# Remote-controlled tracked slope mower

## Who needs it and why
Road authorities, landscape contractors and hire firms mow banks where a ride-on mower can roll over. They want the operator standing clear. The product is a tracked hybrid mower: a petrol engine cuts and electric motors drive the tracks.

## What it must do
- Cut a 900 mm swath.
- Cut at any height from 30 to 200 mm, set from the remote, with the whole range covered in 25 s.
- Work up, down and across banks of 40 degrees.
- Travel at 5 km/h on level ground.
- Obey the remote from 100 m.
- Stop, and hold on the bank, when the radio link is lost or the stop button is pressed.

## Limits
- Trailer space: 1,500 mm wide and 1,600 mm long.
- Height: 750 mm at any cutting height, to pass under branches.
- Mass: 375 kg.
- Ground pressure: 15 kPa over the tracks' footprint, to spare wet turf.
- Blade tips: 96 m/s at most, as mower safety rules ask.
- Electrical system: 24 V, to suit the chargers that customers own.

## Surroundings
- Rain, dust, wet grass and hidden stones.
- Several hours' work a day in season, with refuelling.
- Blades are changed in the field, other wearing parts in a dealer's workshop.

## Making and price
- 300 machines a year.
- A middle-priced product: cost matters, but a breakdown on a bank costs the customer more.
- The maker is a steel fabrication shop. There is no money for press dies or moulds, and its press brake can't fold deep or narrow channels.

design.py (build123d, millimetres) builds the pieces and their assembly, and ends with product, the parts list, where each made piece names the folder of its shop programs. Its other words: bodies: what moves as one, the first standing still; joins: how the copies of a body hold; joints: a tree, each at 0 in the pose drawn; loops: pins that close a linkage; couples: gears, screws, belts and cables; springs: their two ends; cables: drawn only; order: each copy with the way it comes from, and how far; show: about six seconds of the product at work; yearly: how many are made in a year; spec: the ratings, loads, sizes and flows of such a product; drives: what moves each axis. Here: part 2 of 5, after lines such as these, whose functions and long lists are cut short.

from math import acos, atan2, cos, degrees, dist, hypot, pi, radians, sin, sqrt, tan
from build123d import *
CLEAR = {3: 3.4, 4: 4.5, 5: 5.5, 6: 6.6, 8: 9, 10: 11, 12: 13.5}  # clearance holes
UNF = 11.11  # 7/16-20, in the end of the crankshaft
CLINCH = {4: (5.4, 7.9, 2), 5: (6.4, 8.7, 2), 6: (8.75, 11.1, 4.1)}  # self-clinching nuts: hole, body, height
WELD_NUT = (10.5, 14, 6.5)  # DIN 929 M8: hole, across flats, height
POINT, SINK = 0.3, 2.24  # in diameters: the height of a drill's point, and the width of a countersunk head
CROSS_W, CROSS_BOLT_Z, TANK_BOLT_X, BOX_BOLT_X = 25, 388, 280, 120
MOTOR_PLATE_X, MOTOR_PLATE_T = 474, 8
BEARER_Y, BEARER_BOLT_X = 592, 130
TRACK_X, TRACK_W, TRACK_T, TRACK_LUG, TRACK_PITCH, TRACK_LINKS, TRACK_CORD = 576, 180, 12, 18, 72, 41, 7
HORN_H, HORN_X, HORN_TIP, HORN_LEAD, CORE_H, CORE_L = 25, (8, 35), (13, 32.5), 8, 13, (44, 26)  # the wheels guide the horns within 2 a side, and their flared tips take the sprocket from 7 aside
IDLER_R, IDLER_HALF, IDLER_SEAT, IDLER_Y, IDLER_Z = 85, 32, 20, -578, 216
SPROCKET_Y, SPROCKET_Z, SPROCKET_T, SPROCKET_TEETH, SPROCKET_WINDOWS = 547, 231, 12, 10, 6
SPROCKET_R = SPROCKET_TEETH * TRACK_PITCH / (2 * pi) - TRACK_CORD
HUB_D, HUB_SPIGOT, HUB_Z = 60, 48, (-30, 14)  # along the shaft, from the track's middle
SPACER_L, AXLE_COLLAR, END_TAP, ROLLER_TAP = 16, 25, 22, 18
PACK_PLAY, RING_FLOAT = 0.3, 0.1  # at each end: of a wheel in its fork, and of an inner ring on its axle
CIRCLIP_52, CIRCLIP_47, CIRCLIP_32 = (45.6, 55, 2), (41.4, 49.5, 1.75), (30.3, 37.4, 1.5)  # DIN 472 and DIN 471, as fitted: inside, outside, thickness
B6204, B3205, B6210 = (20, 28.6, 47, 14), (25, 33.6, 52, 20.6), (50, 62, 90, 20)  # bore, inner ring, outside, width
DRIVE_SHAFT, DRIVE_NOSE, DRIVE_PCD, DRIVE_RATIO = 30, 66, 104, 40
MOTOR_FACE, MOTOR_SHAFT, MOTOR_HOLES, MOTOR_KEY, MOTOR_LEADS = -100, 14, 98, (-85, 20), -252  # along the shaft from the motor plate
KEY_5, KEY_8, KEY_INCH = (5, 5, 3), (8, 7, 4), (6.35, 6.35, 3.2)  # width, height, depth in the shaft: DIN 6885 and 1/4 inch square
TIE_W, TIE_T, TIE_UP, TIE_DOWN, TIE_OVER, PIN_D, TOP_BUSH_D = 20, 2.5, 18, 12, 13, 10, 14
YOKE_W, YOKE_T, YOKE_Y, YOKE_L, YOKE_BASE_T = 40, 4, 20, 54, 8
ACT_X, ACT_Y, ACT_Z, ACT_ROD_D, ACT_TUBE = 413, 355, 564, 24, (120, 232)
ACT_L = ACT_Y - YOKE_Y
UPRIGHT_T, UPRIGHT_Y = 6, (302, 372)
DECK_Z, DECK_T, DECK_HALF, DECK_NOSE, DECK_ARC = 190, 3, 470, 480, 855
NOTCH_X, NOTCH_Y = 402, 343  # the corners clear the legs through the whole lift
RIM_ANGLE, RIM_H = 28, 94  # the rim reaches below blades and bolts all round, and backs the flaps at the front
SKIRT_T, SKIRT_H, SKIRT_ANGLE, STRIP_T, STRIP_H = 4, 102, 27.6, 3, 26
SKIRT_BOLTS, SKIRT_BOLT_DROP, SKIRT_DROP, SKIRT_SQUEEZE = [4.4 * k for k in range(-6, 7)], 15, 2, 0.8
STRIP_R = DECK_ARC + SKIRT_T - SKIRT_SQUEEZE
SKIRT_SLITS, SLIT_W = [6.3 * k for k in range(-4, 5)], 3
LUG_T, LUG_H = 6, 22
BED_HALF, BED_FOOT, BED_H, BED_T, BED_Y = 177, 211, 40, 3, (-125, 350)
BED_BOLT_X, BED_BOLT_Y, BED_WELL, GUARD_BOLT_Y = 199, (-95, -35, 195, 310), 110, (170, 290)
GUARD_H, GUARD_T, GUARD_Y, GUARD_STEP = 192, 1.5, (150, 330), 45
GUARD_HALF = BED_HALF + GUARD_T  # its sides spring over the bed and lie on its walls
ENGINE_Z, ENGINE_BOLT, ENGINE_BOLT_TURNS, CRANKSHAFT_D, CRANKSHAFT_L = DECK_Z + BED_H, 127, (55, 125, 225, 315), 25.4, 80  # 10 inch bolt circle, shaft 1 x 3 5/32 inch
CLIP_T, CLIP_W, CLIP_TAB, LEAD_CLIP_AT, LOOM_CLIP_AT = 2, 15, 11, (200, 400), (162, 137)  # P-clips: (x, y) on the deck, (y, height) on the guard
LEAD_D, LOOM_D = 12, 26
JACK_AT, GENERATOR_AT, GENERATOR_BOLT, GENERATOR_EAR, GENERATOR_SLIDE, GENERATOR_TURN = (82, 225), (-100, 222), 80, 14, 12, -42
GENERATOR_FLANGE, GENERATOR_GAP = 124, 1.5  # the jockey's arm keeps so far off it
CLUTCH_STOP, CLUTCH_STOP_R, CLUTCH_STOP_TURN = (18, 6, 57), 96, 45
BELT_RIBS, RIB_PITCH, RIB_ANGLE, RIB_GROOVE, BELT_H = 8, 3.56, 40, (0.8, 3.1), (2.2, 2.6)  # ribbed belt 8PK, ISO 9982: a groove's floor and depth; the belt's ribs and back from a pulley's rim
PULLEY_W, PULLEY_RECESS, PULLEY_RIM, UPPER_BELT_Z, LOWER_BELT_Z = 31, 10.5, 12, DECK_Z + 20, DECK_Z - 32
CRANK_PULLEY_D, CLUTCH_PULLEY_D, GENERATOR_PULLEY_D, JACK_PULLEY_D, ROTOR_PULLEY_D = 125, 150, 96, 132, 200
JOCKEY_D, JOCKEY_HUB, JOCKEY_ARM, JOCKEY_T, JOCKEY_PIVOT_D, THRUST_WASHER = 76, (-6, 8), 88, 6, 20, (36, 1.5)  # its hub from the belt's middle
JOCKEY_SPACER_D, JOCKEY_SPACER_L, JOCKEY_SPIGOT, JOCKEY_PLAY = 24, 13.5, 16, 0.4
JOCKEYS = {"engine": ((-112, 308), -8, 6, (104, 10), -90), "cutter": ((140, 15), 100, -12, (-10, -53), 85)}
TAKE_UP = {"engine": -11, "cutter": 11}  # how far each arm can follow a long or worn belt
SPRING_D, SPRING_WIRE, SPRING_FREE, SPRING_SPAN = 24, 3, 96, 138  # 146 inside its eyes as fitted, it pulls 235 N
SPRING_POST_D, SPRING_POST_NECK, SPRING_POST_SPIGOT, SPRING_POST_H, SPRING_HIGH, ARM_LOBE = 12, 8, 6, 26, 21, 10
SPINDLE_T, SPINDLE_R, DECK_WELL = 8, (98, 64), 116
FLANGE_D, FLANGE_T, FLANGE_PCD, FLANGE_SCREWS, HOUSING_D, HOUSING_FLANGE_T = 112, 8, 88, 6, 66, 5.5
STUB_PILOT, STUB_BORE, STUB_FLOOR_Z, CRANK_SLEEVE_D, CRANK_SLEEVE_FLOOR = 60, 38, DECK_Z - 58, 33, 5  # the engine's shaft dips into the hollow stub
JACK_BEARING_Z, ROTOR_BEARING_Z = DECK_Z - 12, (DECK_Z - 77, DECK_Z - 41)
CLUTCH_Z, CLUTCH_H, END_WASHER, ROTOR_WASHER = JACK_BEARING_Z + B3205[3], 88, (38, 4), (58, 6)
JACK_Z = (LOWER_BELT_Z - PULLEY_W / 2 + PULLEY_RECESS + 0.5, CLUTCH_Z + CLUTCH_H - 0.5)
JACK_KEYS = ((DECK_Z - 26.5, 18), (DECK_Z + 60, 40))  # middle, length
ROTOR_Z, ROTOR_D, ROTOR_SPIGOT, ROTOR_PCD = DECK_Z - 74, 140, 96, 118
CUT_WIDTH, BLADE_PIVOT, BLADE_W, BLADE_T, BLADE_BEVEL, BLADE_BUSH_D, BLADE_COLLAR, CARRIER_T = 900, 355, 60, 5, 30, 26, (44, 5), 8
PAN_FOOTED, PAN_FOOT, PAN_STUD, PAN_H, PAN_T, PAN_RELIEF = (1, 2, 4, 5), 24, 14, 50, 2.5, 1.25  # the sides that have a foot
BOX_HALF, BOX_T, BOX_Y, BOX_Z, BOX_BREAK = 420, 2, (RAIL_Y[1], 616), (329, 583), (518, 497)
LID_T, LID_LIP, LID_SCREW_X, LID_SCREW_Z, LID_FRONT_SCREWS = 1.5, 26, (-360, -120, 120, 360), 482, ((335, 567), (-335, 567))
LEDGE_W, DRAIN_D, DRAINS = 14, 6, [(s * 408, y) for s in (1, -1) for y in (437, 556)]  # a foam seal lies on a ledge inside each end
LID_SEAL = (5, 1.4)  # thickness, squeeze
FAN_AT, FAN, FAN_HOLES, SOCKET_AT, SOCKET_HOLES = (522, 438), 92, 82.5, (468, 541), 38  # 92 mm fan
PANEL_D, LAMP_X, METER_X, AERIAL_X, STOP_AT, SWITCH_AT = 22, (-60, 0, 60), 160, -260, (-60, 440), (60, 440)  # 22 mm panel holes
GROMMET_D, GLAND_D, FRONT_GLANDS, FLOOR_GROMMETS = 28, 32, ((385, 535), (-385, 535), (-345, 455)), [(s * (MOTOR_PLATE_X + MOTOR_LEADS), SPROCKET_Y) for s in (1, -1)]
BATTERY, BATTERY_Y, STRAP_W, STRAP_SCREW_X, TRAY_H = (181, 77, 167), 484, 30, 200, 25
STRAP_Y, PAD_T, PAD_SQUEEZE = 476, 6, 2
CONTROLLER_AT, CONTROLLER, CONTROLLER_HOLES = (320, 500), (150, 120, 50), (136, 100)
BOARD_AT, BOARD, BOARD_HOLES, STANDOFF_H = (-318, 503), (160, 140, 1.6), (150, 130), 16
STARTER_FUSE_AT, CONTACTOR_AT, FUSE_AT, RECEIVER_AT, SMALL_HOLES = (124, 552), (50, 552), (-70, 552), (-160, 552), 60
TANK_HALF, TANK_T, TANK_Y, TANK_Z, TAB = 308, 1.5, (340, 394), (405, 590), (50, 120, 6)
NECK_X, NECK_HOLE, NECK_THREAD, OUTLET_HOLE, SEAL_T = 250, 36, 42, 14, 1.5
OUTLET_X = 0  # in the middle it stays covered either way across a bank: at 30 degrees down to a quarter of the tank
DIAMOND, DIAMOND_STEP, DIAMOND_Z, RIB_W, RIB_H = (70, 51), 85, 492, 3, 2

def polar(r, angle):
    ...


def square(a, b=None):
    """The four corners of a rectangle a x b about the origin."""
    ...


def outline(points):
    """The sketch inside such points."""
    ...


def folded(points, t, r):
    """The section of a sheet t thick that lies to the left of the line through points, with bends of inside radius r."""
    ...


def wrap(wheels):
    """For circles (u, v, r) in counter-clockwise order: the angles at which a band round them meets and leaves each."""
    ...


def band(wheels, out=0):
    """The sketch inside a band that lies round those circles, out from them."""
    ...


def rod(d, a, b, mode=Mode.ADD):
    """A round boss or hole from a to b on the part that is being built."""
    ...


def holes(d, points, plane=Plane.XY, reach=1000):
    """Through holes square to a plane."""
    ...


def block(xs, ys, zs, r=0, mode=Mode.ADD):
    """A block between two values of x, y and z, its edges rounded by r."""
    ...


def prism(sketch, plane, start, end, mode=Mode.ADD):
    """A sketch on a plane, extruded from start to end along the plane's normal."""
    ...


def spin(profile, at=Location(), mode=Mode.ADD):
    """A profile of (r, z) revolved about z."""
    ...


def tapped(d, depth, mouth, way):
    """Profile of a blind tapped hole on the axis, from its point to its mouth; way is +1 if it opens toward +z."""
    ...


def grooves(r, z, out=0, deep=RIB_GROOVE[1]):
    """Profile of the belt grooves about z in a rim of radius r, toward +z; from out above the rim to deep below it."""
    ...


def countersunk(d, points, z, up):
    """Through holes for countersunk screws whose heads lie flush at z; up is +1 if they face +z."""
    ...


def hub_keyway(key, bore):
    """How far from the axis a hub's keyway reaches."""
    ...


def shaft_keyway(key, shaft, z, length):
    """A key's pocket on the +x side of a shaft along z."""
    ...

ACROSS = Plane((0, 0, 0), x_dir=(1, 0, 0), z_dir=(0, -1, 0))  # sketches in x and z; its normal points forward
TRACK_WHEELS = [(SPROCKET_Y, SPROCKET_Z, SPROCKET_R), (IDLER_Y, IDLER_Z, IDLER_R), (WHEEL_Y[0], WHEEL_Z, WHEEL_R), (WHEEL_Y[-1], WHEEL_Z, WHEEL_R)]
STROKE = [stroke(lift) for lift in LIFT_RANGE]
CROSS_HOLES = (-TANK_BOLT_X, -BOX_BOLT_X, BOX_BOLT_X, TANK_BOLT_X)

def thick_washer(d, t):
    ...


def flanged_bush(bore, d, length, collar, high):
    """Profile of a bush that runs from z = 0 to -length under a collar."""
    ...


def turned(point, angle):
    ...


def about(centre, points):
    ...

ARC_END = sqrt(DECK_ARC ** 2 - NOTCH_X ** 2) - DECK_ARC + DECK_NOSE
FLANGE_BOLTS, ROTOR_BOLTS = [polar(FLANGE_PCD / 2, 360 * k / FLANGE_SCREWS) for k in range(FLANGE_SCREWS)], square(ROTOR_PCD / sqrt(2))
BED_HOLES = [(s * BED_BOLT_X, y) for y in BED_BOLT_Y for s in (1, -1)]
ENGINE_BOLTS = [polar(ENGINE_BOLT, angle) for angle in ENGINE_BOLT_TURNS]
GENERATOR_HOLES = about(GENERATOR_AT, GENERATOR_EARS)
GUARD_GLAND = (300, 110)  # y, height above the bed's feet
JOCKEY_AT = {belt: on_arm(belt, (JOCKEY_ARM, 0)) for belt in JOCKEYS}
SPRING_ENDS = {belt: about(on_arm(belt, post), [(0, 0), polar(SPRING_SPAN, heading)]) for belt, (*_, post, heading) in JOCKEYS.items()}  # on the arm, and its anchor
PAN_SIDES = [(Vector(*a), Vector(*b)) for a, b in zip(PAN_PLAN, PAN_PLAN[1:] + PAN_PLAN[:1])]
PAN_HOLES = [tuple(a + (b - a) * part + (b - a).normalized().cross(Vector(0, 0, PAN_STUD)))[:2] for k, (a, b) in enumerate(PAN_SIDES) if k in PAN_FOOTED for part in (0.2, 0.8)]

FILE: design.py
def rolled(inner, t, angle, top, height, bolts=()):
    """A strip rolled about the origin, straight ahead of it, with radial bolt holes."""
    with BuildSketch() as ring:
        with BuildLine():
            for r in (inner, inner + t):
                CenterArc((0, 0), r, -90 - angle, 2 * angle)
            for a in (-90 - angle, -90 + angle):
                Line(polar(inner, a), polar(inner + t, a))
        make_face()
    prism(ring.sketch, Plane.XY, top - height, top)
    for a in bolts:
        rod(CLEAR[6], (*polar(inner - 1, a - 90), -SKIRT_BOLT_DROP), (*polar(inner + t + 1, a - 90), -SKIRT_BOLT_DROP), Mode.SUBTRACT)


def make_front_rim():
    with BuildPart() as part:
        rolled(DECK_ARC - DECK_T, DECK_T, RIM_ANGLE, -DECK_T, RIM_H, SKIRT_BOLTS)
    return part.part


def make_rear_rim():
    with BuildPart() as part:
        rolled(DECK_ARC - DECK_T, DECK_T, RIM_ANGLE, -DECK_T, RIM_H)
    return part.part


def make_skirt():
    with BuildPart() as part:
        rolled(DECK_ARC, SKIRT_T, SKIRT_ANGLE, -SKIRT_DROP, SKIRT_H, SKIRT_BOLTS)
        with BuildSketch(Plane.XY.offset(-SKIRT_DROP - STRIP_H)):
            with Locations(*[Rot(0, 0, angle) * Pos(0, -DECK_ARC) for angle in SKIRT_SLITS]):
                Rectangle(SLIT_W, 4 * SKIRT_T)
        extrude(amount=-SKIRT_H, mode=Mode.SUBTRACT)
    return part.part


def make_skirt_strip():
    with BuildPart() as part:
        rolled(STRIP_R, STRIP_T, SKIRT_ANGLE, -SKIRT_DROP, STRIP_H, SKIRT_BOLTS)
    return part.part


def make_side_rim():
    x, end = NOTCH_X - DECK_HALF, round(ARC_END) - 4
    with BuildPart() as part:
        prism(folded([(x, -end), (x, -NOTCH_Y), (0, -NOTCH_Y), (0, NOTCH_Y), (x, NOTCH_Y), (x, end)], DECK_T, 3), Plane.XY, -DECK_T - RIM_H, -DECK_T)
    return part.part


def make_deck_lug():
    with BuildPart() as part:
        prism(outline([(-24, 0), (24, 0), (11, LUG_H + 14, "R", 12), (-11, LUG_H + 14, "R", 12)]), Plane.XY, 0, LUG_T)
        holes(10.2, [(0, LUG_H)])
    return part.part


def fold_both(across, along, t, r):
    """A sheet folded both ways from one flat top: two lines as for folded, in x and z and in y and z."""
    high = max(z for _, z in across)
    (right, left), (rear, front) = [[u for u, z in line if z == high] for line in (across, along)]
    prism(folded(across, t, r), ACROSS, -rear + (r + t) * (along[0][1] < high), -front - r - t)
    prism(folded(along, t, r), Plane.YZ, left + r + t, right - r - t)


def make_engine_bed():
    """A hat section with a closed front; the engine belt runs inside it."""
    side, (pivot, heading, back, *_) = [(BED_FOOT, BED_T), (BED_HALF, BED_T), (BED_HALF, BED_H)], JOCKEYS["engine"]
    play = degrees(2 / JOCKEY_ARM)
    with BuildLine(mode=Mode.PRIVATE) as swing:  # its ends stop the jockey's spacer
        CenterArc(pivot, JOCKEY_ARM, heading + back - play, TAKE_UP["engine"] - back + 2 * play)
    with BuildPart() as part:
        fold_both(side + [(-x, z) for x, z in side[::-1]], [(BED_Y[1], BED_H), (BED_Y[0], BED_H), (BED_Y[0], 2)], BED_T, 3)
        holes(BED_WELL, [(0, 0)])
        holes(CLUTCH_PULLEY_D + 8, [JACK_AT])
        holes(CLEAR[10], ENGINE_BOLTS)
        holes(CLEAR[8], BED_HOLES)
        holes(CLINCH[6][0], [(y, BED_H / 2) for y in GUARD_BOLT_Y], Plane.YZ)
        holes(10.2, [pivot])
        holes(SPRING_POST_SPIGOT + 0.2, [SPRING_ENDS["engine"][1]])
        with BuildSketch():  # the generator slides in to let the belt on, and works at the slots' outer ends
            for points, width in (([GENERATOR_AT], GENERATOR_PULLEY_D + 4), (GENERATOR_HOLES, CLEAR[8])):
                with Locations(*about(polar(GENERATOR_SLIDE / 2 - 1, GENERATOR_TURN), points)):
                    SlotCenterToCenter(GENERATOR_SLIDE + 2, width, rotation=GENERATOR_TURN)
            SlotArc(swing.edge(), JOCKEY_SPACER_D + 4)
        extrude(amount=BED_H, mode=Mode.SUBTRACT)
    return part.part


def make_clutch_stop():
    with BuildPart() as part:
        w, t, high = CLUTCH_STOP
        prism(outline([(-w / 2 - 6, 0), (w / 2 + 6, 0), (w / 2, high - 24), (w / 2, high, "R", 4), (-w / 2, high, "R", 4), (-w / 2, high - 24)]), Plane.XY, 0, t)
    return part.part


def make_generator_guard():
    """It slips over the bed and is screwed to its walls; its back steps out to shut the bed's end."""
    side, end = [(GUARD_HALF, 7), (GUARD_HALF, GUARD_H)], BED_Y[1] + 2
    with BuildPart() as part:
        fold_both(side + [(-x, z) for x, z in side[::-1]], [(end, 2), (end, GUARD_STEP), (GUARD_Y[1], GUARD_STEP), (GUARD_Y[1], GUARD_H), (GUARD_Y[0], GUARD_H), (GUARD_Y[0], BED_H - BED_T)], GUARD_T, 1.5)
        holes(CLEAR[6], [(y, BED_H / 2 - BED_T) for y in GUARD_BOLT_Y], Plane.YZ)
        holes(GLAND_D + 0.4, [GUARD_GLAND], Plane.YZ)
        holes(CLEAR[6], about(LOOM_CLIP_AT, [(0, -LOOM_D / 2 - CLIP_TAB)]), Plane.YZ.offset(-GUARD_HALF), 5)
        with BuildSketch(Plane.YZ):
            with Locations((GUARD_Y[0] + 70, 112)):
                with GridLocations(13, 66, 8, 2):
                    SlotOverall(56, 6, rotation=90)
        extrude(amount=BED_FOOT, both=True, mode=Mode.SUBTRACT)
    return part.part


def make_belt_pan():
    """A six-sided tray under the deck that keeps grass off the lower belt; the origin lies on the deck's underside. The blade carrier passes 21 below it."""
    bend, ways = 2 * PAN_T, [(b - a).normalized() for a, b in PAN_SIDES]
    floor = [a + Vector(0, 0, bend).cross(before + after) / (1 + before.dot(after)) for (a, _), before, after in zip(PAN_SIDES, ways[-1:] + ways, ways)]
    with BuildPart() as part:
        prism(outline([(corner.X, corner.Y) for corner in floor]), Plane.XY, -PAN_H, PAN_T - PAN_H)
        for k, (a, b, way) in enumerate(zip(floor, floor[1:] + floor[:1], ways)):
            wall = [(0, -PAN_H), (bend, -PAN_H), *([(bend, -PAN_T), (bend + PAN_FOOT, -PAN_T)] if k in PAN_FOOTED else [(bend, -1)])]
            prism(folded(wall, PAN_T, PAN_T), Plane(b, x_dir=way.cross(Vector(0, 0, 1)), z_dir=-way), PAN_RELIEF, (b - a).length - PAN_RELIEF)
        holes(ROTOR_D + 6, [(0, 0)])
        holes(CLEAR[6], PAN_HOLES)
    return part.part


def pulley(d, bore, top):
    """Profile of a keyed pulley about its belt; the end bolt lies in a recess below, and a boss may rise to top."""
    half, rim = PULLEY_W / 2, d / 2 - PULLEY_RIM
    return [(bore / 2 + 0.01, top, "C", 0.6), (bore / 2 + 0.01, PULLEY_RECESS - half), (rim, PULLEY_RECESS - half), (rim, -half, "C", 0.5), (d / 2, -half, "C", 0.5), *grooves(d / 2, 0),
            (d / 2, half, "C", 0.5), *[(24, half), (16.5, top)] * (top > half)]


CRANK_PULLEY = pulley(CRANK_PULLEY_D, CRANKSHAFT_D, ENGINE_Z - 2 - UPPER_BELT_Z)
JACK_PULLEY = pulley(JACK_PULLEY_D, B3205[0], PULLEY_W / 2)
CRANK_SLEEVE_Z = ENGINE_Z - CRANKSHAFT_L - 0.5 - CRANK_SLEEVE_FLOOR
CRANK_SLEEVE_L, CRANK_SLEEVE_BORE, CRANK_SLEEVE_HOLE = UPPER_BELT_Z - PULLEY_W / 2 + PULLEY_RECESS - CRANK_SLEEVE_Z, CRANKSHAFT_D + 0.1, 11.5
CRANK_SLEEVE = [(CRANK_SLEEVE_HOLE / 2, 0), (CRANK_SLEEVE_D / 2, 0, "C", 1), (CRANK_SLEEVE_D / 2, CRANK_SLEEVE_L, "C", 0.5), (CRANK_SLEEVE_BORE / 2, CRANK_SLEEVE_L, "C", 0.5),
                (CRANK_SLEEVE_BORE / 2, CRANK_SLEEVE_FLOOR), (CRANK_SLEEVE_HOLE / 2, CRANK_SLEEVE_FLOOR)]
# The profiles below run from the deck's top face
FLANGE_TOP, UNDER, HOUSING_FLANGE = -DECK_T - SPINDLE_T, -DECK_T - SPINDLE_T - FLANGE_T, HOUSING_FLANGE_T - DECK_T
JACK_LOW, JACK_HIGH, ROTOR_LOW, ROTOR_HIGH, HUB_LOW, HUB_BELT = [z - DECK_Z for z in (JACK_BEARING_Z, CLUTCH_Z, *ROTOR_BEARING_Z, ROTOR_Z, LOWER_BELT_Z)]
JACK_SEAT, JOURNAL, JACK_GROOVE = B3205[2] / 2 + 0.008, B3205[0] / 2 + 0.004, JACK_HIGH + CIRCLIP_52[2] + 0.15  # H7 and k5: one double-row bearing, its outer ring between a lip and a circlip
JACK_HOUSING = [(22.5, JACK_LOW - 2.5), (22.5, JACK_LOW), (JACK_SEAT, JACK_LOW), (JACK_SEAT, JACK_HIGH), (CIRCLIP_52[1] / 2, JACK_HIGH), (CIRCLIP_52[1] / 2, JACK_GROOVE), (JACK_SEAT, JACK_GROOVE),
                (JACK_SEAT, JACK_HIGH + 5, "C", 0.8), (HOUSING_D / 2, JACK_HIGH + 5, "C", 1), (HOUSING_D / 2, HOUSING_FLANGE), (FLANGE_D / 2, HOUSING_FLANGE, "C", 0.5), (FLANGE_D / 2, -DECK_T, "C", 0.5),
                (HOUSING_D / 2, -DECK_T), (HOUSING_D / 2, JACK_LOW - 2.5, "C", 1)]
JACK_COLLAR = HUB_BELT + PULLEY_W / 2
JACKSHAFT = [*tapped(10, END_TAP, JACK_Z[0] - DECK_Z, -1), (JOURNAL, JACK_Z[0] - DECK_Z, "C", 1), (JOURNAL, JACK_COLLAR), (15.5, JACK_COLLAR), (15.5, JACK_LOW), (JOURNAL, JACK_LOW), (JOURNAL, JACK_HIGH),
             (JOURNAL - 0.012, JACK_HIGH + 1), (JOURNAL - 0.012, JACK_Z[1] - DECK_Z, "C", 1), *tapped(10, END_TAP, JACK_Z[1] - DECK_Z, 1)[::-1]]
STUB_R, STUB_FLOOR, ROTOR_SEAT, ROTOR_TOP = B6210[0] / 2 - 0.008, STUB_FLOOR_Z - DECK_Z, B6210[2] / 2 - 0.014, ROTOR_HIGH + B6210[3]  # g6 and N7
ROTOR_STUB = [(5, ROTOR_LOW + 0.5), (STUB_R, ROTOR_LOW + 0.5, "C", 1), (STUB_R, ROTOR_TOP, "R", 1), (29.5, ROTOR_TOP), (29.5, UNDER, "R", 1), (FLANGE_D / 2, UNDER, "C", 0.5), (FLANGE_D / 2, FLANGE_TOP, "C", 0.5),
              (STUB_PILOT / 2, FLANGE_TOP), (STUB_PILOT / 2, -DECK_T - 2, "C", 1), (STUB_BORE / 2, -DECK_T - 2, "C", 1), (STUB_BORE / 2, STUB_FLOOR), (5, STUB_FLOOR)]  # M10 through its floor
ROTOR_HUB = [(ROTOR_SEAT, ROTOR_TOP, "C", 0.8), (ROTOR_SEAT, ROTOR_HIGH - RING_FLOAT), (41, ROTOR_HIGH - RING_FLOAT), (41, ROTOR_LOW + B6210[3]), (ROTOR_SEAT, ROTOR_LOW + B6210[3]), (ROTOR_SEAT, HUB_LOW - 4, "C", 0.8),
             (ROTOR_SPIGOT / 2, HUB_LOW - 4, "C", 1), (ROTOR_SPIGOT / 2, HUB_LOW), (ROTOR_D / 2, HUB_LOW, "C", 0.5), (ROTOR_D / 2, HUB_BELT - PULLEY_W / 2), (ROTOR_PULLEY_D / 2, HUB_BELT - PULLEY_W / 2, "C", 0.5),
             *grooves(ROTOR_PULLEY_D / 2, HUB_BELT), (ROTOR_PULLEY_D / 2, JACK_COLLAR, "C", 0.5), (ROTOR_PULLEY_D / 2 - 8, JACK_COLLAR), (ROTOR_PULLEY_D / 2 - 8, ROTOR_TOP)]
ROTOR_TAP, ROTOR_SPACER_L = 20, ROTOR_HIGH - ROTOR_LOW - B6210[3]
ROTOR_SPACER = [(25.1, 0), (25.1, ROTOR_SPACER_L, "C", 0.5), (29, ROTOR_SPACER_L, "C", 0.5), (29, 0)]
JOCKEY_SPACER = [(5, 0), (JOCKEY_SPACER_D / 2, 0, "C", 0.5), (JOCKEY_SPACER_D / 2, JOCKEY_SPACER_L), (JOCKEY_SPIGOT / 2, JOCKEY_SPACER_L), (JOCKEY_SPIGOT / 2, JOCKEY_SPACER_L + JOCKEY_T - 1, "C", 0.5),
                 (5, JOCKEY_SPACER_L + JOCKEY_T - 1)]  # M10
ARM_TOP = THRUST_WASHER[1] + JOCKEY_T
JOCKEY_BUSH = flanged_bush(10.2, JOCKEY_PIVOT_D - 0.06, ARM_TOP + JOCKEY_PLAY, THRUST_WASHER[0], 3)
SPRING_NECKS = [(r / 2, z + s * (SPRING_WIRE + 0.15) / 2) for z in (SPRING_HIGH - ARM_TOP, SPRING_HIGH) for r, s in ((SPRING_POST_D, -1), (SPRING_POST_NECK, -1), (SPRING_POST_NECK, 1), (SPRING_POST_D, 1))]
SPRING_POST = [(0, -2.5), (SPRING_POST_SPIGOT / 2, -2.5, "C", 0.4), (SPRING_POST_SPIGOT / 2, 0), (SPRING_POST_D / 2, 0), *SPRING_NECKS, (SPRING_POST_D / 2, SPRING_POST_H, "C", 1), (0, SPRING_POST_H)]  # a neck for each end of a spring
BLADE_BUSH = flanged_bush(12.5, BLADE_BUSH_D, BLADE_T + 0.5, *BLADE_COLLAR)
BLADE_SINK = (SINK * 12 - 12.5) / 2
BLADE_BUSH[1:3] = [(*BLADE_BUSH[1][:3], BLADE_SINK), (*BLADE_BUSH[2][:3], 3)]  # the screw's head lies flush in it, and stones glance off its rim
BLADE_EDGE = [(30, -BLADE_W / 2), (CUT_WIDTH / 2 - BLADE_PIVOT + 5, -BLADE_W / 2)]


def make_crank_pulley():
    with BuildPart() as part:
        spin(CRANK_PULLEY)
        block((0, hub_keyway(KEY_INCH, CRANKSHAFT_D)), (-KEY_INCH[0] / 2, KEY_INCH[0] / 2), (-PULLEY_W, PULLEY_W), mode=Mode.SUBTRACT)
    return part.part


def make_crank_sleeve():
    """The end bolt pushes it, and so the pulley, up against the shaft's shoulder."""
    with BuildPart() as part:
        spin(CRANK_SLEEVE)
    return part.part


def make_jack_pulley():
    with BuildPart() as part:
        spin(JACK_PULLEY)
        block((0, hub_keyway(KEY_8, B3205[0])), (-KEY_8[0] / 2, KEY_8[0] / 2), (-PULLEY_W, PULLEY_W), mode=Mode.SUBTRACT)
    return part.part


def make_jack_housing():
    with BuildPart() as part:
        spin(JACK_HOUSING)
        countersunk(8, FLANGE_BOLTS, HOUSING_FLANGE, 1)
    return part.part


def make_jackshaft():
    with BuildPart() as part:
        spin(JACKSHAFT)
        for z, length in JACK_KEYS:
            shaft_keyway(KEY_8, B3205[0], z - DECK_Z, length)
    return part.part


def make_rotor_stub():
    """A knock of 1.5 kN under a blade's pivot bends it with 65 MPa, and asks 15 of the bearings' 23 kN."""
    with BuildPart() as part:
        spin(ROTOR_STUB)
        countersunk(8, FLANGE_BOLTS, UNDER, -1)
    return part.part


def make_rotor_hub():
    with BuildPart() as part:
        spin(ROTOR_HUB)
        for point in ROTOR_BOLTS:
            spin([*tapped(10, ROTOR_TAP, HUB_LOW, -1), (0, HUB_LOW)], Pos(*point), Mode.SUBTRACT)
    return part.part


def make_rotor_spacer():
    with BuildPart() as part:
        spin(ROTOR_SPACER)
    return part.part


def make_rotor_washer():
    with BuildPart() as part:
        thick_washer(*ROTOR_WASHER)
    return part.part


def jockey_arm(belt):
    """About its pivot, with the pulley on x."""
    post = JOCKEYS[belt][3]
    ends = sorted([(JOCKEY_ARM, 0, JOCKEY_SPIGOT), (*post, ARM_LOBE)], key=lambda end: end[1])
    prism(band([(0, 0, JOCKEY_PIVOT_D), *ends]), Plane.XY, 0, JOCKEY_T)
    holes(JOCKEY_PIVOT_D, [(0, 0)])
    holes(JOCKEY_SPIGOT + 0.2, [(JOCKEY_ARM, 0)])
    holes(SPRING_POST_SPIGOT + 0.2, [post])


def make_engine_jockey_arm():
    """Its flank is hollowed where it swings up to the generator"""
    (x, y), heading, *_ = JOCKEYS["engine"]
    with BuildPart() as part:
        jockey_arm("engine")
        holes(GENERATOR_FLANGE + 2 * GENERATOR_GAP, [turned((GENERATOR_AT[0] - x, GENERATOR_AT[1] - y), -heading - TAKE_UP["engine"])])
    return part.part


def make_cutter_jockey_arm():
    with BuildPart() as part:
        jockey_arm("cutter")
    return part.part


def make_jockey_spacer():
    with BuildPart() as part:
        spin(JOCKEY_SPACER)
    return part.part


def make_jockey_bush():
    with BuildPart() as part:
        spin(JOCKEY_BUSH)
    return part.part


def make_spring_post():
    with BuildPart() as part:
        spin(SPRING_POST)
    return part.part


def make_blade_carrier():
    with BuildPart() as part:
        prism(band([(0, 0, ROTOR_D / 2 + 6), (BLADE_PIVOT, 0, 28), (0, 0, ROTOR_D / 2 + 6), (-BLADE_PIVOT, 0, 28)]), Plane.XY, -CARRIER_T, 0)
        holes(ROTOR_SPIGOT + 0.3, [(0, 0)])
        holes(CLEAR[10], ROTOR_BOLTS)
        holes(12.3, [(s * BLADE_PIVOT, 0) for s in (1, -1)])
    return part.part


def blade_blank():
    with BuildPart() as part:
        with BuildSketch():
            with Locations((CUT_WIDTH / 4 - BLADE_W / 2, 0)):
                SlotOverall(CUT_WIDTH / 2, BLADE_W)
            with Locations((-BLADE_PIVOT, 0)):
                Circle(CUT_WIDTH / 2, mode=Mode.INTERSECT)
            Circle(BLADE_BUSH_D / 2 + 0.15, mode=Mode.SUBTRACT)
        extrude(amount=BLADE_T)
    return part.part


def make_blade():
    """About its pivot; it swings back from a stone. The edge on -y leads."""
    run, blank = BLADE_T / tan(radians(BLADE_BEVEL)), blade_blank()
    with BuildPart() as part:
        add(blank)
        prism(outline([(-BLADE_W / 2, 0), (-BLADE_W / 2 + run, BLADE_T), (-BLADE_W / 2, BLADE_T)]), Plane.YZ, BLADE_EDGE[0][0], BLADE_EDGE[1][0], Mode.SUBTRACT)
    return part.part


def make_blade_bush():
    with BuildPart() as part:
        spin(BLADE_BUSH)
    return part.part

# ---------------------------------------------------------------- Rear box and tank

BOX_IN, FLOOR_Z = BOX_HALF - BOX_T, BOX_Z[0] + BOX_T
BOX_AT = Pos(0, BOX_Y[0], BOX_Z[0])  # the box's pieces have their origin at its lower front edge
BOX_D, BOX_H, BREAK_Y, BREAK_Z = BOX_Y[1] - BOX_Y[0], BOX_Z[1] - BOX_Z[0] - LID_T, BOX_BREAK[0] - BOX_Y[0], BOX_BREAK[1] - BOX_Z[0]
SLOPE = degrees(atan2(BOX_H - BREAK_Z, BOX_D - BREAK_Y))
PANEL_SEATS = [Pos(x, (BREAK_Y + BOX_D) / 2, (BOX_H + BREAK_Z) / 2) * Rot(-SLOPE, 0, 0) * Pos(0, 0, LID_T) for x in (*LAMP_X, METER_X, AERIAL_X)]
STRAP_H, POLE, POLE_H = BATTERY[2] + 2 * BOX_T + PAD_T - PAD_SQUEEZE, (BATTERY[0] / 2 - 14, BATTERY[1] / 2 - 11), 6
LINK_HALF, LINK_BAR = BATTERY[0] / 2 - POLE[0], (14, 2)
STRAP_HOLES = [(s * STRAP_SCREW_X, STRAP_Y) for s in (1, -1)]
PAIR = [(SMALL_HOLES / 2, 0), (-SMALL_HOLES / 2, 0)]
FLOOR_SCREWS = about(CONTROLLER_AT, square(*CONTROLLER_HOLES)) + [point for at in (STARTER_FUSE_AT, CONTACTOR_AT, FUSE_AT, RECEIVER_AT) for point in about(at, PAIR)]
STANDOFFS, STANDOFF_D = about(BOARD_AT, square(*BOARD_HOLES)), 4.2
SOCKET_SCREWS = about(SOCKET_AT, [(SOCKET_HOLES / 2, 0), (-SOCKET_HOLES / 2, 0)])


def on_floor(points):
    return about((0, -BOX_Y[0]), points)


def on_wall(points):
    return about((0, -BOX_Z[0]), points)


def on_end(points):
    return about((-BOX_Y[0], -BOX_Z[0]), points)


def make_box_tray():
    front, rear = ACROSS, ACROSS.offset(-BOX_D)
    with BuildPart() as part:
        prism(folded([(0, BOX_H - 2), (0, 0), (BOX_D, 0), (BOX_D, BREAK_Z - 2)], BOX_T, 2), Plane.YZ, -BOX_IN, BOX_IN)
        holes(CLEAR[8], on_wall([(x, CROSS_BOLT_Z) for x in CROSS_HOLES]), front, 5)
        holes(GLAND_D + 0.4, on_wall(FRONT_GLANDS), front, 5)
        holes(PANEL_D + 0.4, on_wall([STOP_AT, SWITCH_AT]), rear, 5)
        holes(CLINCH[5][0], on_wall([(x, LID_SCREW_Z) for x in LID_SCREW_X]), rear, 5)
        holes(CLINCH[5][0], on_wall(LID_FRONT_SCREWS), front, 5)
        holes(DRAIN_D, on_floor(DRAINS))
        holes(CLEAR[8], on_floor([(s * BEARER_BOLT_X, BEARER_Y) for s in (1, -1)]))
        holes(GROMMET_D, on_floor(FLOOR_GROMMETS))
        holes(CLINCH[5][0], on_floor(STRAP_HOLES))
        holes(CLINCH[4][0], on_floor(FLOOR_SCREWS))
        holes(STANDOFF_D, on_floor(STANDOFFS))
    return part.part


def box_end():
    prism(outline([(0, 0, "R", 4), (BOX_D, 0, "R", 4), (BOX_D, BREAK_Z, "R", 3), (BREAK_Y, BOX_H, "R", 3), (0, BOX_H, "R", 3)]), Plane.XY, 0, BOX_T)
    holes(FAN - 6, on_end([FAN_AT]))
    holes(CLEAR[4], on_end(about(FAN_AT, square(FAN_HOLES))))


def make_left_box_end():
    with BuildPart() as part:
        box_end()
        holes(20.5, on_end([SOCKET_AT]))
        holes(CLEAR[4], on_end(SOCKET_SCREWS))
    return part.part


def make_right_box_end():
    with BuildPart() as part:
        box_end()
    return part.part


def under_lid(drop):
    """A line so far below the lid, from the rear wall to the front one."""
    knee = (BREAK_Y - drop * tan(radians(SLOPE / 2)), BOX_H - drop)
    return [about(knee, [polar(hypot(BOX_D - BREAK_Y, BOX_H - BREAK_Z) - 4 - drop * tan(radians(SLOPE / 2)), -SLOPE)])[0], knee, (BOX_T, BOX_H - drop)]


def make_lid_ledge():
    with BuildPart() as part:
        prism(folded(under_lid(LID_SEAL[0] - LID_SEAL[1]), BOX_T, 2), Plane.YZ, -LEDGE_W / 2, LEDGE_W / 2)
    return part.part


def make_box_lid():
    with BuildPart() as part:
        prism(folded([(0, BOX_H - LID_LIP), (0, BOX_H), (BREAK_Y, BOX_H), (BOX_D, BREAK_Z), (BOX_D, BREAK_Z - LID_LIP)], LID_T, 1.5), Plane.YZ, -BOX_HALF, BOX_HALF)
        holes(CLEAR[5], on_wall([(x, LID_SCREW_Z) for x in LID_SCREW_X]), ACROSS.offset(-BOX_D), 5)
        holes(CLEAR[5], on_wall(LID_FRONT_SCREWS), ACROSS, 5)
        for seat in PANEL_SEATS:
            holes(PANEL_D + 0.4, [(0, 0)], Plane(seat), 5)
    return part.part


def make_battery_tray():
    half = BATTERY[1] / 2 + 0.3 + BOX_T
    with BuildPart() as part:
        prism(folded([(-half, TRAY_H), (-half, 0), (half, 0), (half, TRAY_H)], BOX_T, 2), Plane.YZ, -BATTERY[0] + 5, BATTERY[0] - 5)
    return part.part


def make_battery_strap():
    half, high, foot = BATTERY[0] + 0.3 + BOX_T, STRAP_H, STRAP_SCREW_X + 10
    with BuildPart() as part:
        prism(folded([(foot, BOX_T), (half, BOX_T), (half, high), (-half, high), (-half, BOX_T), (-foot, BOX_T)], BOX_T, 2), ACROSS, -STRAP_W / 2, STRAP_W / 2)
        holes(CLEAR[5], [(s * STRAP_SCREW_X, 0) for s in (1, -1)])
    return part.part


def make_battery_link():
    with BuildPart() as part:
        with BuildSketch():
            SlotCenterToCenter(2 * LINK_HALF, LINK_BAR[0])
        extrude(amount=LINK_BAR[1])
        holes(CLEAR[5], [(s * LINK_HALF, 0) for s in (1, -1)])
    return part.part


def make_relay_board():
    with BuildPart() as part:
        with BuildSketch():
            Rectangle(*BOARD[:2])
        extrude(amount=BOARD[2])
        holes(3.2, square(*BOARD_HOLES))
    return part.part


TANK_D, TANK_H, TANK_IN = TANK_Y[1] - TANK_Y[0], TANK_Z[1] - TANK_Z[0], TANK_HALF - TANK_T
TANK_AT, NECK_Y = Pos(0, TANK_Y[0], TANK_Z[0]), 28  # the tank's pieces have their origin at its lower front edge
TANK_NECK = [(16, -TANK_T - 1), (16, 27, "C", 0.5), (NECK_THREAD / 2, 27, "C", 1), (NECK_THREAD / 2, 18), (19.5, 18), (19.5, 15), (23, 15, "C", 0.5), (23, 0), (NECK_HOLE / 2 - 0.1, 0), (NECK_HOLE / 2 - 0.1, -TANK_T - 1)]
TANK_OUTLET = [(5, -TANK_T), (5, 16), (10, 16, "C", 1), (10, 0), (OUTLET_HOLE / 2 - 0.1, 0), (OUTLET_HOLE / 2 - 0.1, -TANK_T)]  # M10


def diamond_ribs():
    """Three interlaced diamonds, as straight ribs from (x, z) to (x, z); a rib stops short where it passes under another."""
    side, gap, ribs = hypot(*DIAMOND), 12, []
    crossing = side * DIAMOND_STEP / 2 / DIAMOND[0]
    for k in (-1, 0, 1):
        for sx, sz in ((1, 1), (1, -1), (-1, 1), (-1, -1)):
            under = abs(k + sx) <= 1 and sx == sz
            for run in [(gap / 2, crossing - gap), (crossing + gap, side - 0.8 * gap)] if under else [(gap / 2, side - 0.8 * gap)]:
                ribs.append([(k * DIAMOND_STEP + sx * DIAMOND[0] * s / side, DIAMOND_Z - TANK_Z[0] + sz * DIAMOND[1] * (1 - s / side)) for s in run])
    return ribs


def make_tank_front():
    with BuildPart() as part:
        prism(folded([(TANK_D - TANK_T, TANK_H), (0, TANK_H), (0, 0), (TANK_D - TANK_T, 0)], TANK_T, 1.5), Plane.YZ, -TANK_IN, TANK_IN)
        for level, mode in ((0, Mode.ADD), (-TANK_T, Mode.SUBTRACT)):
            for a, b in diamond_ribs():
                with BuildSketch(ACROSS.offset(level), mode=Mode.PRIVATE) as root:
                    with Locations(((a[0] + b[0]) / 2, (a[1] + b[1]) / 2)):
                        SlotCenterToCenter(dist(a, b), RIB_W + 2 * RIB_H, rotation=degrees(atan2(b[1] - a[1], b[0] - a[0])))
                extrude(root.sketch, RIB_H, taper=45, mode=mode)
        holes(NECK_HOLE, [(NECK_X, NECK_Y)], Plane.XY.offset(TANK_H), 5)
        holes(OUTLET_HOLE, [(OUTLET_X, NECK_Y)], Plane.XY, 5)
    return part.part


def make_tank_back():
    with BuildPart() as part:
        with BuildSketch():
            Rectangle(2 * TANK_IN, TANK_H)
        extrude(amount=TANK_T)
    return part.part


def make_tank_end():
    with BuildPart() as part:
        prism(outline([(0, 0, "R", 3), (TANK_D, 0), (TANK_D, TANK_H), (0, TANK_H, "R", 3)]), Plane.XY, 0, TANK_T)
    return part.part


def make_tank_tab():
    """About its bolt."""
    with BuildPart() as part:
        with BuildSketch():
            with Locations((0, TAB[1] / 2 - 14)):
                RectangleRounded(*TAB[:2], 8)
            Circle(CLEAR[8] / 2, mode=Mode.SUBTRACT)
        extrude(amount=TAB[2])
    return part.part


def make_tank_neck():
    with BuildPart() as part:
        spin(TANK_NECK)
    return part.part


def make_tank_outlet():
    with BuildPart() as part:
        spin(TANK_OUTLET)
    return part.part


# ---------------------------------------------------------------- Standard parts

HEX = {4: (7, 2.8), 5: (8, 3.5), 6: (10, 4), 8: (13, 5.3), 10: (16, 6.4), UNF: (15.9, 7.1), 12: (18, 7.5), 16: (24, 10)}  # across flats, bolt head
LOCKNUT = {4: (3.2, 5), 6: (5.2, 7), 8: (6.8, 9.2), 10: (8.4, 11.4), 12: (10.8, 14.4), 16: (14.8, 19.6)}  # hexagon, overall
BUTTON = {3: (5.7, 1.65, 2), 4: (7.6, 2.2, 2.5), 5: (9.5, 2.75, 3)}  # head, height, key


def hexagon(af, high):
    """A hexagon with chamfered corners on z = 0."""
    with BuildSketch() as sketch:
        RegularPolygon(af / 2, 6, major_radius=False)
    prism(sketch.sketch, Plane.XY, 0, high)
    spin([(0, 0), (af / 2 - 0.01, 0), (0.6 * af, 0.07 * af), (0.6 * af, high - 0.07 * af), (af / 2 - 0.01, high), (0, high)], mode=Mode.INTERSECT)


def make_bolt(d, length):
    with BuildPart() as part:
        hexagon(*HEX[d])
        spin([(0, 0), (d / 2, 0), (d / 2, -length, "C", 0.6), (0, -length)])
    return part.part


def make_screw(d, length):
    head, high, key = BUTTON[d]
    with BuildPart() as part:
        spin([(0, high), (0.2 * head, high), (0.45 * head, 0.4 * high), (head / 2, 0.15 * high), (head / 2, 0), (d / 2, 0), (d / 2, -length, "C", 0.12 * d), (0, -length)])
        with BuildSketch(Plane.XY.offset(high)):
            RegularPolygon(key / 2, 6, major_radius=False)
        extrude(amount=-0.6 * high, mode=Mode.SUBTRACT)
    return part.part


def make_countersunk_screw(d, length, key):
    with BuildPart() as part:
        spin([(0, 0), (SINK * d / 2, 0), (d / 2, d / 2 - SINK * d / 2), (d / 2, -length, "C", 0.1 * d), (0, -length)])
        with BuildSketch():
            RegularPolygon(key / 2, 6, major_radius=False)
        extrude(amount=-0.38 * d, mode=Mode.SUBTRACT)
    return part.part


def make_stud(d, length):
    with BuildPart() as part:
        spin([(0, 0), (d / 2, 0), (d / 2, length, "C", 0.1 * d), (0, length)])
    return part.part


def make_locknut(d):
    af, (high, overall) = HEX[d][0], LOCKNUT[d]
    with BuildPart() as part:
        hexagon(af, high)
        spin([(0, high), (0.47 * af, high), (0.4 * af, overall), (0, overall)])
        holes(d, [(0, 0)])
    return part.part


def make_nut(d, af, high):
    with BuildPart() as part:
        hexagon(af, high)
        holes(d, [(0, 0)])
    return part.part


def make_ring(bore, d, high, lead=0):
    """lead: the chamfer at both ends of its bore."""
    with BuildPart() as part:
        spin([(bore / 2, 0, *("C", lead) * bool(lead)), (d / 2, 0), (d / 2, high), (bore / 2, high, *("C", lead) * bool(lead))])
    return part.part


def make_clinch_nut(d):
    hole, body, high = CLINCH[d]
    with BuildPart() as part:
        spin([(d / 2, -0.9), (hole / 2, -0.9), (hole / 2, 0), (body / 2, 0), (body / 2, high), (d / 2, high)])
    return part.part


def make_weld_nut():
    hole, af, high = WELD_NUT
    with BuildPart() as part:
        hexagon(af, high)
        rod(hole - 0.1, (0, 0, -0.9), (0, 0, 0))
        holes(8, [(0, 0)])
    return part.part


def make_key(key, length):
    """Its floor lies on x = 0."""
    with BuildPart() as part:
        with BuildSketch(Plane.YZ):
            SlotOverall(length, key[0], rotation=90)
        extrude(amount=key[1])
    return part.part


def make_split_pin(hole, length, shaft):
    """Along x through a pin of that diameter: an eye on one side, and its legs spread on the other."""
    d, half = hole - 0.3, shaft / 2
    leg = [(half + 0.6, 0), (half + 0.6, d / 2), *about((half + 0.6, 0), about(polar(length - shaft, 35), [(0, d / 2), (0, 0)]))]
    with BuildPart() as part:
        rod(d, (-half - 1, 0, 0), (half + 2, 0, 0))
        with BuildSketch():
            with Locations((-half - d - 0.1, 0)):
                Circle(d)
                Circle(d / 2, mode=Mode.SUBTRACT)
            for s in (1, -1):
                add(outline([(x, s * y) for x, y in leg]))
        extrude(amount=0.4 * d, both=True)
    return part.part


def make_jockey_spring():
    """Along z, with an eye round the neck of a post at each end; its coils are drawn as a tube"""
    mean = (SPRING_D - SPRING_WIRE) / 2 - 0.2
    eye = mean - (SPRING_POST_NECK + SPRING_WIRE) / 2
    coils = eye + SPRING_D / 2
    with BuildPart(mode=Mode.PRIVATE) as hook:
        with BuildSketch(Plane((0, mean, eye))):
            Circle(SPRING_WIRE / 2)
        revolve(axis=Axis((0, 0, eye), (-1, 0, 0)), revolution_arc=250)
        rod(SPRING_WIRE, (0, mean, eye), (0, mean, coils))
    with BuildPart() as part:
        spin([(mean - 1.7, coils), (SPRING_D / 2, coils), (SPRING_D / 2, SPRING_SPAN - coils), (mean - 1.7, SPRING_SPAN - coils)])
        add([hook.part, Pos(0, 0, SPRING_SPAN) * Rot(180, 0, 0) * hook.part])
    return part.part


def make_circlip(bore, d, t):
    """Drawn without its eyes"""
    with BuildPart() as part:
        spin([(bore / 2, 0), (d / 2, 0), (d / 2, t), (bore / 2, t)])
        block((0, d), (-3, 3), (0, t), mode=Mode.SUBTRACT)
    return part.part


def make_carriage_bolt():
    """ISO 8678 M8 x 30: a cup head over a short square."""
    with BuildPart() as part:
        spin([(0, 4.8), (4, 4.2), (7, 2.6), (9, 0.6), (9, 0), (4, 0), (4, -30, "C", 0.6), (0, -30)])
        block((-4.1, 4.1), (-4.1, 4.1), (-2.8, 0))
    return part.part


def make_p_clip(d):
    """It lies on y = 0 and holds a cable along z."""
    with BuildPart() as part:
        with BuildSketch():
            with Locations((0, d / 2 + CLIP_T)):
                Circle(d / 2 + CLIP_T - 0.2)
                Circle(d / 2, mode=Mode.SUBTRACT)
            Rectangle(d / 2 + CLIP_TAB + 7, CLIP_T, align=Align.MIN)
        extrude(amount=CLIP_W / 2, both=True)
        holes(CLEAR[6], [(d / 2 + CLIP_TAB, 0)], ACROSS)
    return part.part


def make_gland():
    """Its rubber insert, with a hole for each cable, is drawn as one bore"""
    with BuildPart() as part:
        hexagon(36, 6)
        spin([(0, -10), (GLAND_D / 2, -10, "C", 1), (GLAND_D / 2, 6), (17.5, 6), (17.5, 18, "R", 5), (0, 18)])
        holes(23, [(0, 0)])
    return part.part


def make_battery_pad():
    with BuildPart() as part:
        block((-BATTERY[0] + 10, BATTERY[0] - 10), (-12.5, 12.5), (-PAD_T, 0))
    return part.part


def make_lid_seal():
    with BuildPart() as part:
        prism(folded(under_lid(-LID_SEAL[1]), LID_SEAL[0], 2 + BOX_T), Plane.YZ, -LEDGE_W / 2, LEDGE_W / 2)
    return part.part


def make_grommet():
    with BuildPart() as part:
        spin([(11, -3), (17, -3, "C", 1.5), (17, 0), (GROMMET_D / 2, 0), (GROMMET_D / 2, BOX_T), (15.2, BOX_T), (15.2, BOX_T + 1), (13.5, BOX_T + 4), (11, BOX_T + 4)])
    return part.part


def make_belt(wheels):
    """A ribbed belt about z = 0, round pulleys (x, y, outside radius); one of negative radius presses on its back."""
    half = BELT_RIBS * RIB_PITCH / 2
    section = outline([(BELT_H[1], half), (BELT_H[1], -half), (0.3, -half), *grooves(0, 0, 0.3, BELT_H[0]), (0.3, half)])
    with BuildPart() as part:
        for (x, y, r), after, (meets, leaves) in zip(wheels, wheels[1:] + wheels[:1], wrap(wheels)):
            start, end = [(Pos(x, y) * Rot(0, 0, angle) * Pos(r, 0) * (Plane.XZ * section)).face() for angle in (meets, leaves)]
            add(Solid.revolve(start, leaves - meets if r > 0 else 360 - leaves + meets, Axis((x, y, 0), (0, 0, r))))
            add(Solid.extrude(end, Vector(after[0] - x, after[1] - y) + Vector(*polar(after[2] - r, leaves))))
    return part.part


UPPER_BELT = [(0, 0, CRANK_PULLEY_D / 2), (*JACK_AT, CLUTCH_PULLEY_D / 2), (*JOCKEY_AT["engine"], -JOCKEY_D / 2 - BELT_H[1]), (*GENERATOR_AT, GENERATOR_PULLEY_D / 2)]
LOWER_BELT = [(0, 0, ROTOR_PULLEY_D / 2), (*JOCKEY_AT["cutter"], -JOCKEY_D / 2 - BELT_H[1]), (*JACK_AT, JACK_PULLEY_D / 2)]


# ---------------------------------------------------------------- Track and travel drive, bought

def track_seats(offset):
    """A place on the track's inner face for each link: x across, y along, z outward; offset in pitches. One core lies straight behind the sprocket."""
    runs = []
    for wheel, after, (meets, leaves) in zip(TRACK_WHEELS, TRACK_WHEELS[1:] + TRACK_WHEELS[:1], wrap(TRACK_WHEELS)):
        runs += [(wheel, meets, leaves, radians(leaves - meets) * (wheel[2] + TRACK_CORD)), (wheel, leaves, leaves, sqrt(dist(wheel[:2], after[:2]) ** 2 - (wheel[2] - after[2]) ** 2))]
    total, seats = sum(run[3] for run in runs), []
    for k in range(TRACK_LINKS):
        s = (radians(-runs[0][1] % 360) * (SPROCKET_R + TRACK_CORD) + (k + offset) * total / TRACK_LINKS) % total
        for (y, z, r), first, last, length in runs:
            if 0 <= s < length:
                seats.append(Pos(0, y, z) * Rot(first + (last - first) * s / length - 90, 0, 0) * Pos(0, -s * (first == last), r))
            s -= length
    return seats


def make_track():
    edge = TRACK_W / 2
    cleat = lambda out, z: Pos(0, 0, z) * outline([(17 - out / 2, -19 - out), (42 + out / 3, -19 - out), (58 + out / 3, -1 - out), (edge - 14 + 1.5 * out, -1 - out),
                                                  (edge - 14 + 1.5 * out, 15 + out), (52 - out / 3, 15 + out), (36 - out / 3, -1 + out), (17 - out / 2, -1 + out)])
    with BuildPart(mode=Mode.PRIVATE) as lug:
        loft([cleat(9, TRACK_T - 7), cleat(0, TRACK_T + TRACK_LUG)], ruled=True)
        for x in range(25, 71, 9):  # sipes
            block((x - 1.2, x + 1.2), (-30, 30), (TRACK_T + TRACK_LUG - 1.5, TRACK_T + TRACK_LUG), mode=Mode.SUBTRACT)
    with BuildPart(mode=Mode.PRIVATE) as horn:
        prism(outline([(-17, 2), (17, 2), (8, -HORN_H), (-8, -HORN_H)]), Plane.YZ, *HORN_X)
        prism(outline([(HORN_X[0], 2), (HORN_X[1], 2), (HORN_TIP[1], -HORN_H), (HORN_TIP[0], -HORN_H), (HORN_X[0], HORN_LEAD - HORN_H)]), ACROSS, -20, 20, Mode.INTERSECT)
    with BuildPart(mode=Mode.PRIVATE) as core:  # a forged core in its rubber, with two guide horns
        prism(outline([(-CORE_L[0] / 2, 2), (CORE_L[0] / 2, 2), (CORE_L[0] / 2, 0), (CORE_L[1] / 2, -CORE_H), (-CORE_L[1] / 2, -CORE_H), (-CORE_L[0] / 2, 0)]), Plane.YZ, -HORN_X[0], HORN_X[0])
        add([horn.part, Rot(0, 0, 180) * horn.part])
    with BuildPart(mode=Mode.PRIVATE) as pad:
        block((-11, 11), (-20, 20), (TRACK_T - 5, TRACK_T + 3))
    with BuildPart() as part:
        prism(band(TRACK_WHEELS, TRACK_T), Plane.YZ, -edge, edge)
        prism(band(TRACK_WHEELS), Plane.YZ, -edge, edge, Mode.SUBTRACT)
        add([seat * shape for seat in track_seats(0) for shape in (core.part, lug.part, Rot(0, 0, 180) * lug.part)] + [seat * pad.part for seat in track_seats(0.5)])
        block((-edge, edge), (IDLER_Y, SPROCKET_Y), (-TRACK_LUG, 0), mode=Mode.SUBTRACT)  # the lugs flatten on the ground
    return part.part


# Reducer and motor lie along z, from the face that bears on the motor plate
DRIVE_HUB = [TRACK_X - MOTOR_PLATE_X + z for z in HUB_Z]
DRIVE_KEY, MOTOR_FLANGE, TERMINAL_H = (sum(DRIVE_HUB) / 2 - 0.25, 40), 8, 72


def square_flange(start, end):
    with BuildSketch(mode=Mode.PRIVATE) as flange:
        RectangleRounded(MOTOR_HOLES + 24, MOTOR_HOLES + 24, 12)
    prism(flange.sketch, Plane.XY, start, end)


def make_reducer_housing():
    with BuildPart() as part:
        spin([(0, DRIVE_HUB[0] - 4), (DRIVE_NOSE / 2, DRIVE_HUB[0] - 4, "C", 3), (DRIVE_NOSE / 2, 0), (64, 0, "C", 1), (64, -20), (55, -22), (55, MOTOR_FACE), (0, MOTOR_FACE)])
        square_flange(MOTOR_FACE, MOTOR_FACE + 14)
        spin([(0, DRIVE_HUB[0]), (17.53, DRIVE_HUB[0]), (17.53, -39), (40, -39), (40, -61), (16.2, -61), (16.2, -70), (14.03, -70), (14.03, MOTOR_FACE + 3), (25.02, MOTOR_FACE + 3),
              (25.02, MOTOR_FACE), (0, MOTOR_FACE)], mode=Mode.SUBTRACT)
        for point in square(DRIVE_PCD / sqrt(2)):
            rod(10, (*point, 0), (*point, -18), Mode.SUBTRACT)  # M10
        for point in square(MOTOR_HOLES):
            rod(6, (*point, MOTOR_FACE), (*point, MOTOR_FACE + 14), Mode.SUBTRACT)  # M6
    return part.part


def make_reducer_sun():
    """The hollow input shaft with its sun wheel."""
    with BuildPart() as part:
        spin([(0, -61.2), (16, -61.2), (16, -69.8), (14, -69.8), (14, MOTOR_FACE + 3), (MOTOR_SHAFT / 2 + 0.01, MOTOR_FACE + 3, "C", 0.5), (MOTOR_SHAFT / 2 + 0.01, -71), (0, -71)])
        block((0, hub_keyway(KEY_5, MOTOR_SHAFT)), (-KEY_5[0] / 2, KEY_5[0] / 2), (MOTOR_FACE, -71), mode=Mode.SUBTRACT)
    return part.part


def make_motor_stator():
    """Flange, wound yoke, brush housing and brake cover."""
    with BuildPart() as part:
        spin([(0, MOTOR_FACE + 2.5), (25, MOTOR_FACE + 2.5, "C", 0.5), (25, MOTOR_FACE), (59, MOTOR_FACE), (59, -274), (50, -276), (50, -312, "R", 6), (0, -312)])
        square_flange(MOTOR_FACE - MOTOR_FLANGE, MOTOR_FACE)
        block((40, TERMINAL_H), (-20, 20), (MOTOR_LEADS - 20, MOTOR_LEADS + 20), 4)
        spin([(0, -90), (7.53, -90), (7.53, -108), (36, -108), (36, -262), (7.53, -262), (7.53, -301), (0, -301)], mode=Mode.SUBTRACT)
        holes(CLEAR[6], square(MOTOR_HOLES))
    return part.part


def make_motor_rotor():
    """Shaft, commutator and armature."""
    with BuildPart() as part:
        spin([(0, -300), (7.5, -300), (7.5, -261.8), (20, -261.8), (20, -232), (35, -228), (35, -116), (12, -112), (12, -108.2), (7.5, -108.2), (7.5, MOTOR_FACE + 2.5),
              (MOTOR_SHAFT / 2, MOTOR_FACE + 2.5), (MOTOR_SHAFT / 2, -72, "C", 0.5), (0, -72)])
        shaft_keyway(KEY_5, MOTOR_SHAFT, *MOTOR_KEY)
    return part.part


def make_reducer_shaft():
    """The planet carrier and output shaft."""
    with BuildPart() as part:
        spin([(0, -60.8), (39, -60.8), (39, -39.2), (17.5, -39.2), (17.5, DRIVE_HUB[0]), (DRIVE_SHAFT / 2, DRIVE_HUB[0]), (DRIVE_SHAFT / 2, DRIVE_HUB[1] - 0.5, "C", 1), *tapped(10, END_TAP, DRIVE_HUB[1] - 0.5, 1)[::-1]])
        shaft_keyway(KEY_8, DRIVE_SHAFT, *DRIVE_KEY)
    return part.part


# ---------------------------------------------------------------- Lift actuator, bought: along z from its rear eye, pins along x, switch rib toward +y

ACT_NUT, ACT_MOTOR = 12, (20, 57)  # the lead nut's length; the motor's y and z
ACT_BORE_END = ACT_TUBE[1] - 8
ACT_NUT_Z = ACT_BORE_END - ACT_NUT - STROKE[1]


def make_actuator_housing():
    with BuildPart() as part:
        block((-21, 21), (-24, 40), (28, 84), 5)
        block((14.6, 15.4), (-25, 41), (27, 85), mode=Mode.SUBTRACT)  # the side cover's seam, and its two sunk screws
        block((14.6, 15.4), (-21, 37), (31, 81))
        for point in ((31, 36), (24, 76)):
            rod(7, (17, *point), (21, *point), Mode.SUBTRACT)
            rod(5.5, (17, *point), (19, *point))
        rod(44, (0, 0, 80), (0, 0, ACT_TUBE[0]))
        block((-11, 11), (0, 40), (80, ACT_TUBE[0]), 2)
        rod(5.5, (-13, 25, 102), (13, 25, 102))  # the collar's screw, and an adjuster for each limit switch
        for z in (101, 113):
            rod(6.5, (10, 34, z), (12, 34, z))
            rod(3.5, (9, 34, z), (12, 34, z), Mode.SUBTRACT)
        rod(62, (-21, *ACT_MOTOR), (-108, *ACT_MOTOR))
        rod(40, (-15, *ACT_MOTOR), (-24, *ACT_MOTOR))
        rod(31, (0, 0, ACT_NUT_Z + STROKE[0]), (0, 0, ACT_TUBE[0]), Mode.SUBTRACT)
        rod(12, (0, 0, 60), (0, 0, ACT_BORE_END - 2))  # lead screw
    return part.part


def make_actuator_clevis():
    with BuildPart() as part:
        with BuildSketch(Plane.XY.offset(23)):
            RectangleRounded(30, 46, 4)
        extrude(amount=5)
        for point in square(20, 36):
            rod(7, (*point, 19), (*point, 23))
        prism(outline([(-13, -13, "R", 12), (13, -13, "R", 12), (13, 23), (-13, 23)]), Plane.YZ, -TIE_W / 2, TIE_W / 2)
        block((-UPRIGHT_T / 2 - 0.3, UPRIGHT_T / 2 + 0.3), (-14, 14), (-14, 23), mode=Mode.SUBTRACT)
        holes(PIN_D + 0.1, [(0, 0)], Plane.YZ)
    return part.part


def make_actuator_cap():
    with BuildPart() as part:
        spin([(0, 0), (31, 0), (31, 6, "R", 3), (15, 6), (14, 8), (0, 8)], Pos(-108, *ACT_MOTOR) * Rot(0, -90, 0))
    return part.part


def make_actuator_tube():
    with BuildPart() as part:
        with BuildSketch(Plane.XY.offset(ACT_TUBE[0])):
            Circle(19)
            with Locations((0, 20)):
                RectangleRounded(14, 36, 2)
            Circle(15.5, mode=Mode.SUBTRACT)
        extrude(amount=ACT_BORE_END - ACT_TUBE[0])
    return part.part


def make_actuator_wiper():
    with BuildPart() as part:
        with BuildSketch(Plane.XY.offset(ACT_BORE_END)):
            Circle(20)
            with Locations((0, 21)):
                RectangleRounded(16, 36, 2)
            Circle(ACT_ROD_D / 2 + 0.04, mode=Mode.SUBTRACT)
        extrude(amount=ACT_TUBE[1] - ACT_BORE_END)
    return part.part


def make_actuator_rod():
    half = YOKE_W / 2 - YOKE_T - 0.3
    with BuildPart() as part:
        spin([(6.05, ACT_NUT_Z), (15.45, ACT_NUT_Z), (15.45, ACT_NUT_Z + ACT_NUT), (ACT_ROD_D / 2, ACT_NUT_Z + ACT_NUT), (ACT_ROD_D / 2, ACT_L + 13, "R", 5), (0, ACT_L + 13), (0, ACT_L - 20), (6.05, ACT_L - 20)])
        rod(18, (-half, 0, ACT_L), (half, 0, ACT_L))
        holes(PIN_D + 0.1, [(0, ACT_L)], Plane.YZ)
    return part.part


# ---------------------------------------------------------------- Engine, bought: about its shaft, from its mounting face

CASE_H, SHROUD_H, SCREEN_R, HEAD_Y = 175, 287, 108, -276
CRANK_KEY, CRANK_TAP = (-13.8, 22), 25
PUMP_AT, PUMP_BOLTS, FUEL_FILTER_AT = (134, 36, 204), ((42, 238), (12, 184)), (204, 124, 131)
SHROUD_ROWS = [(CASE_H, -297, 112, 138), (200, -296, 112, 138), (222, -291, 110, 137), (241, -278, 107, 135), (256, -254, 103, 132), (267, -212, 98, 127), (273, -150, 92, 120)]  # z, nose, its half width, radius
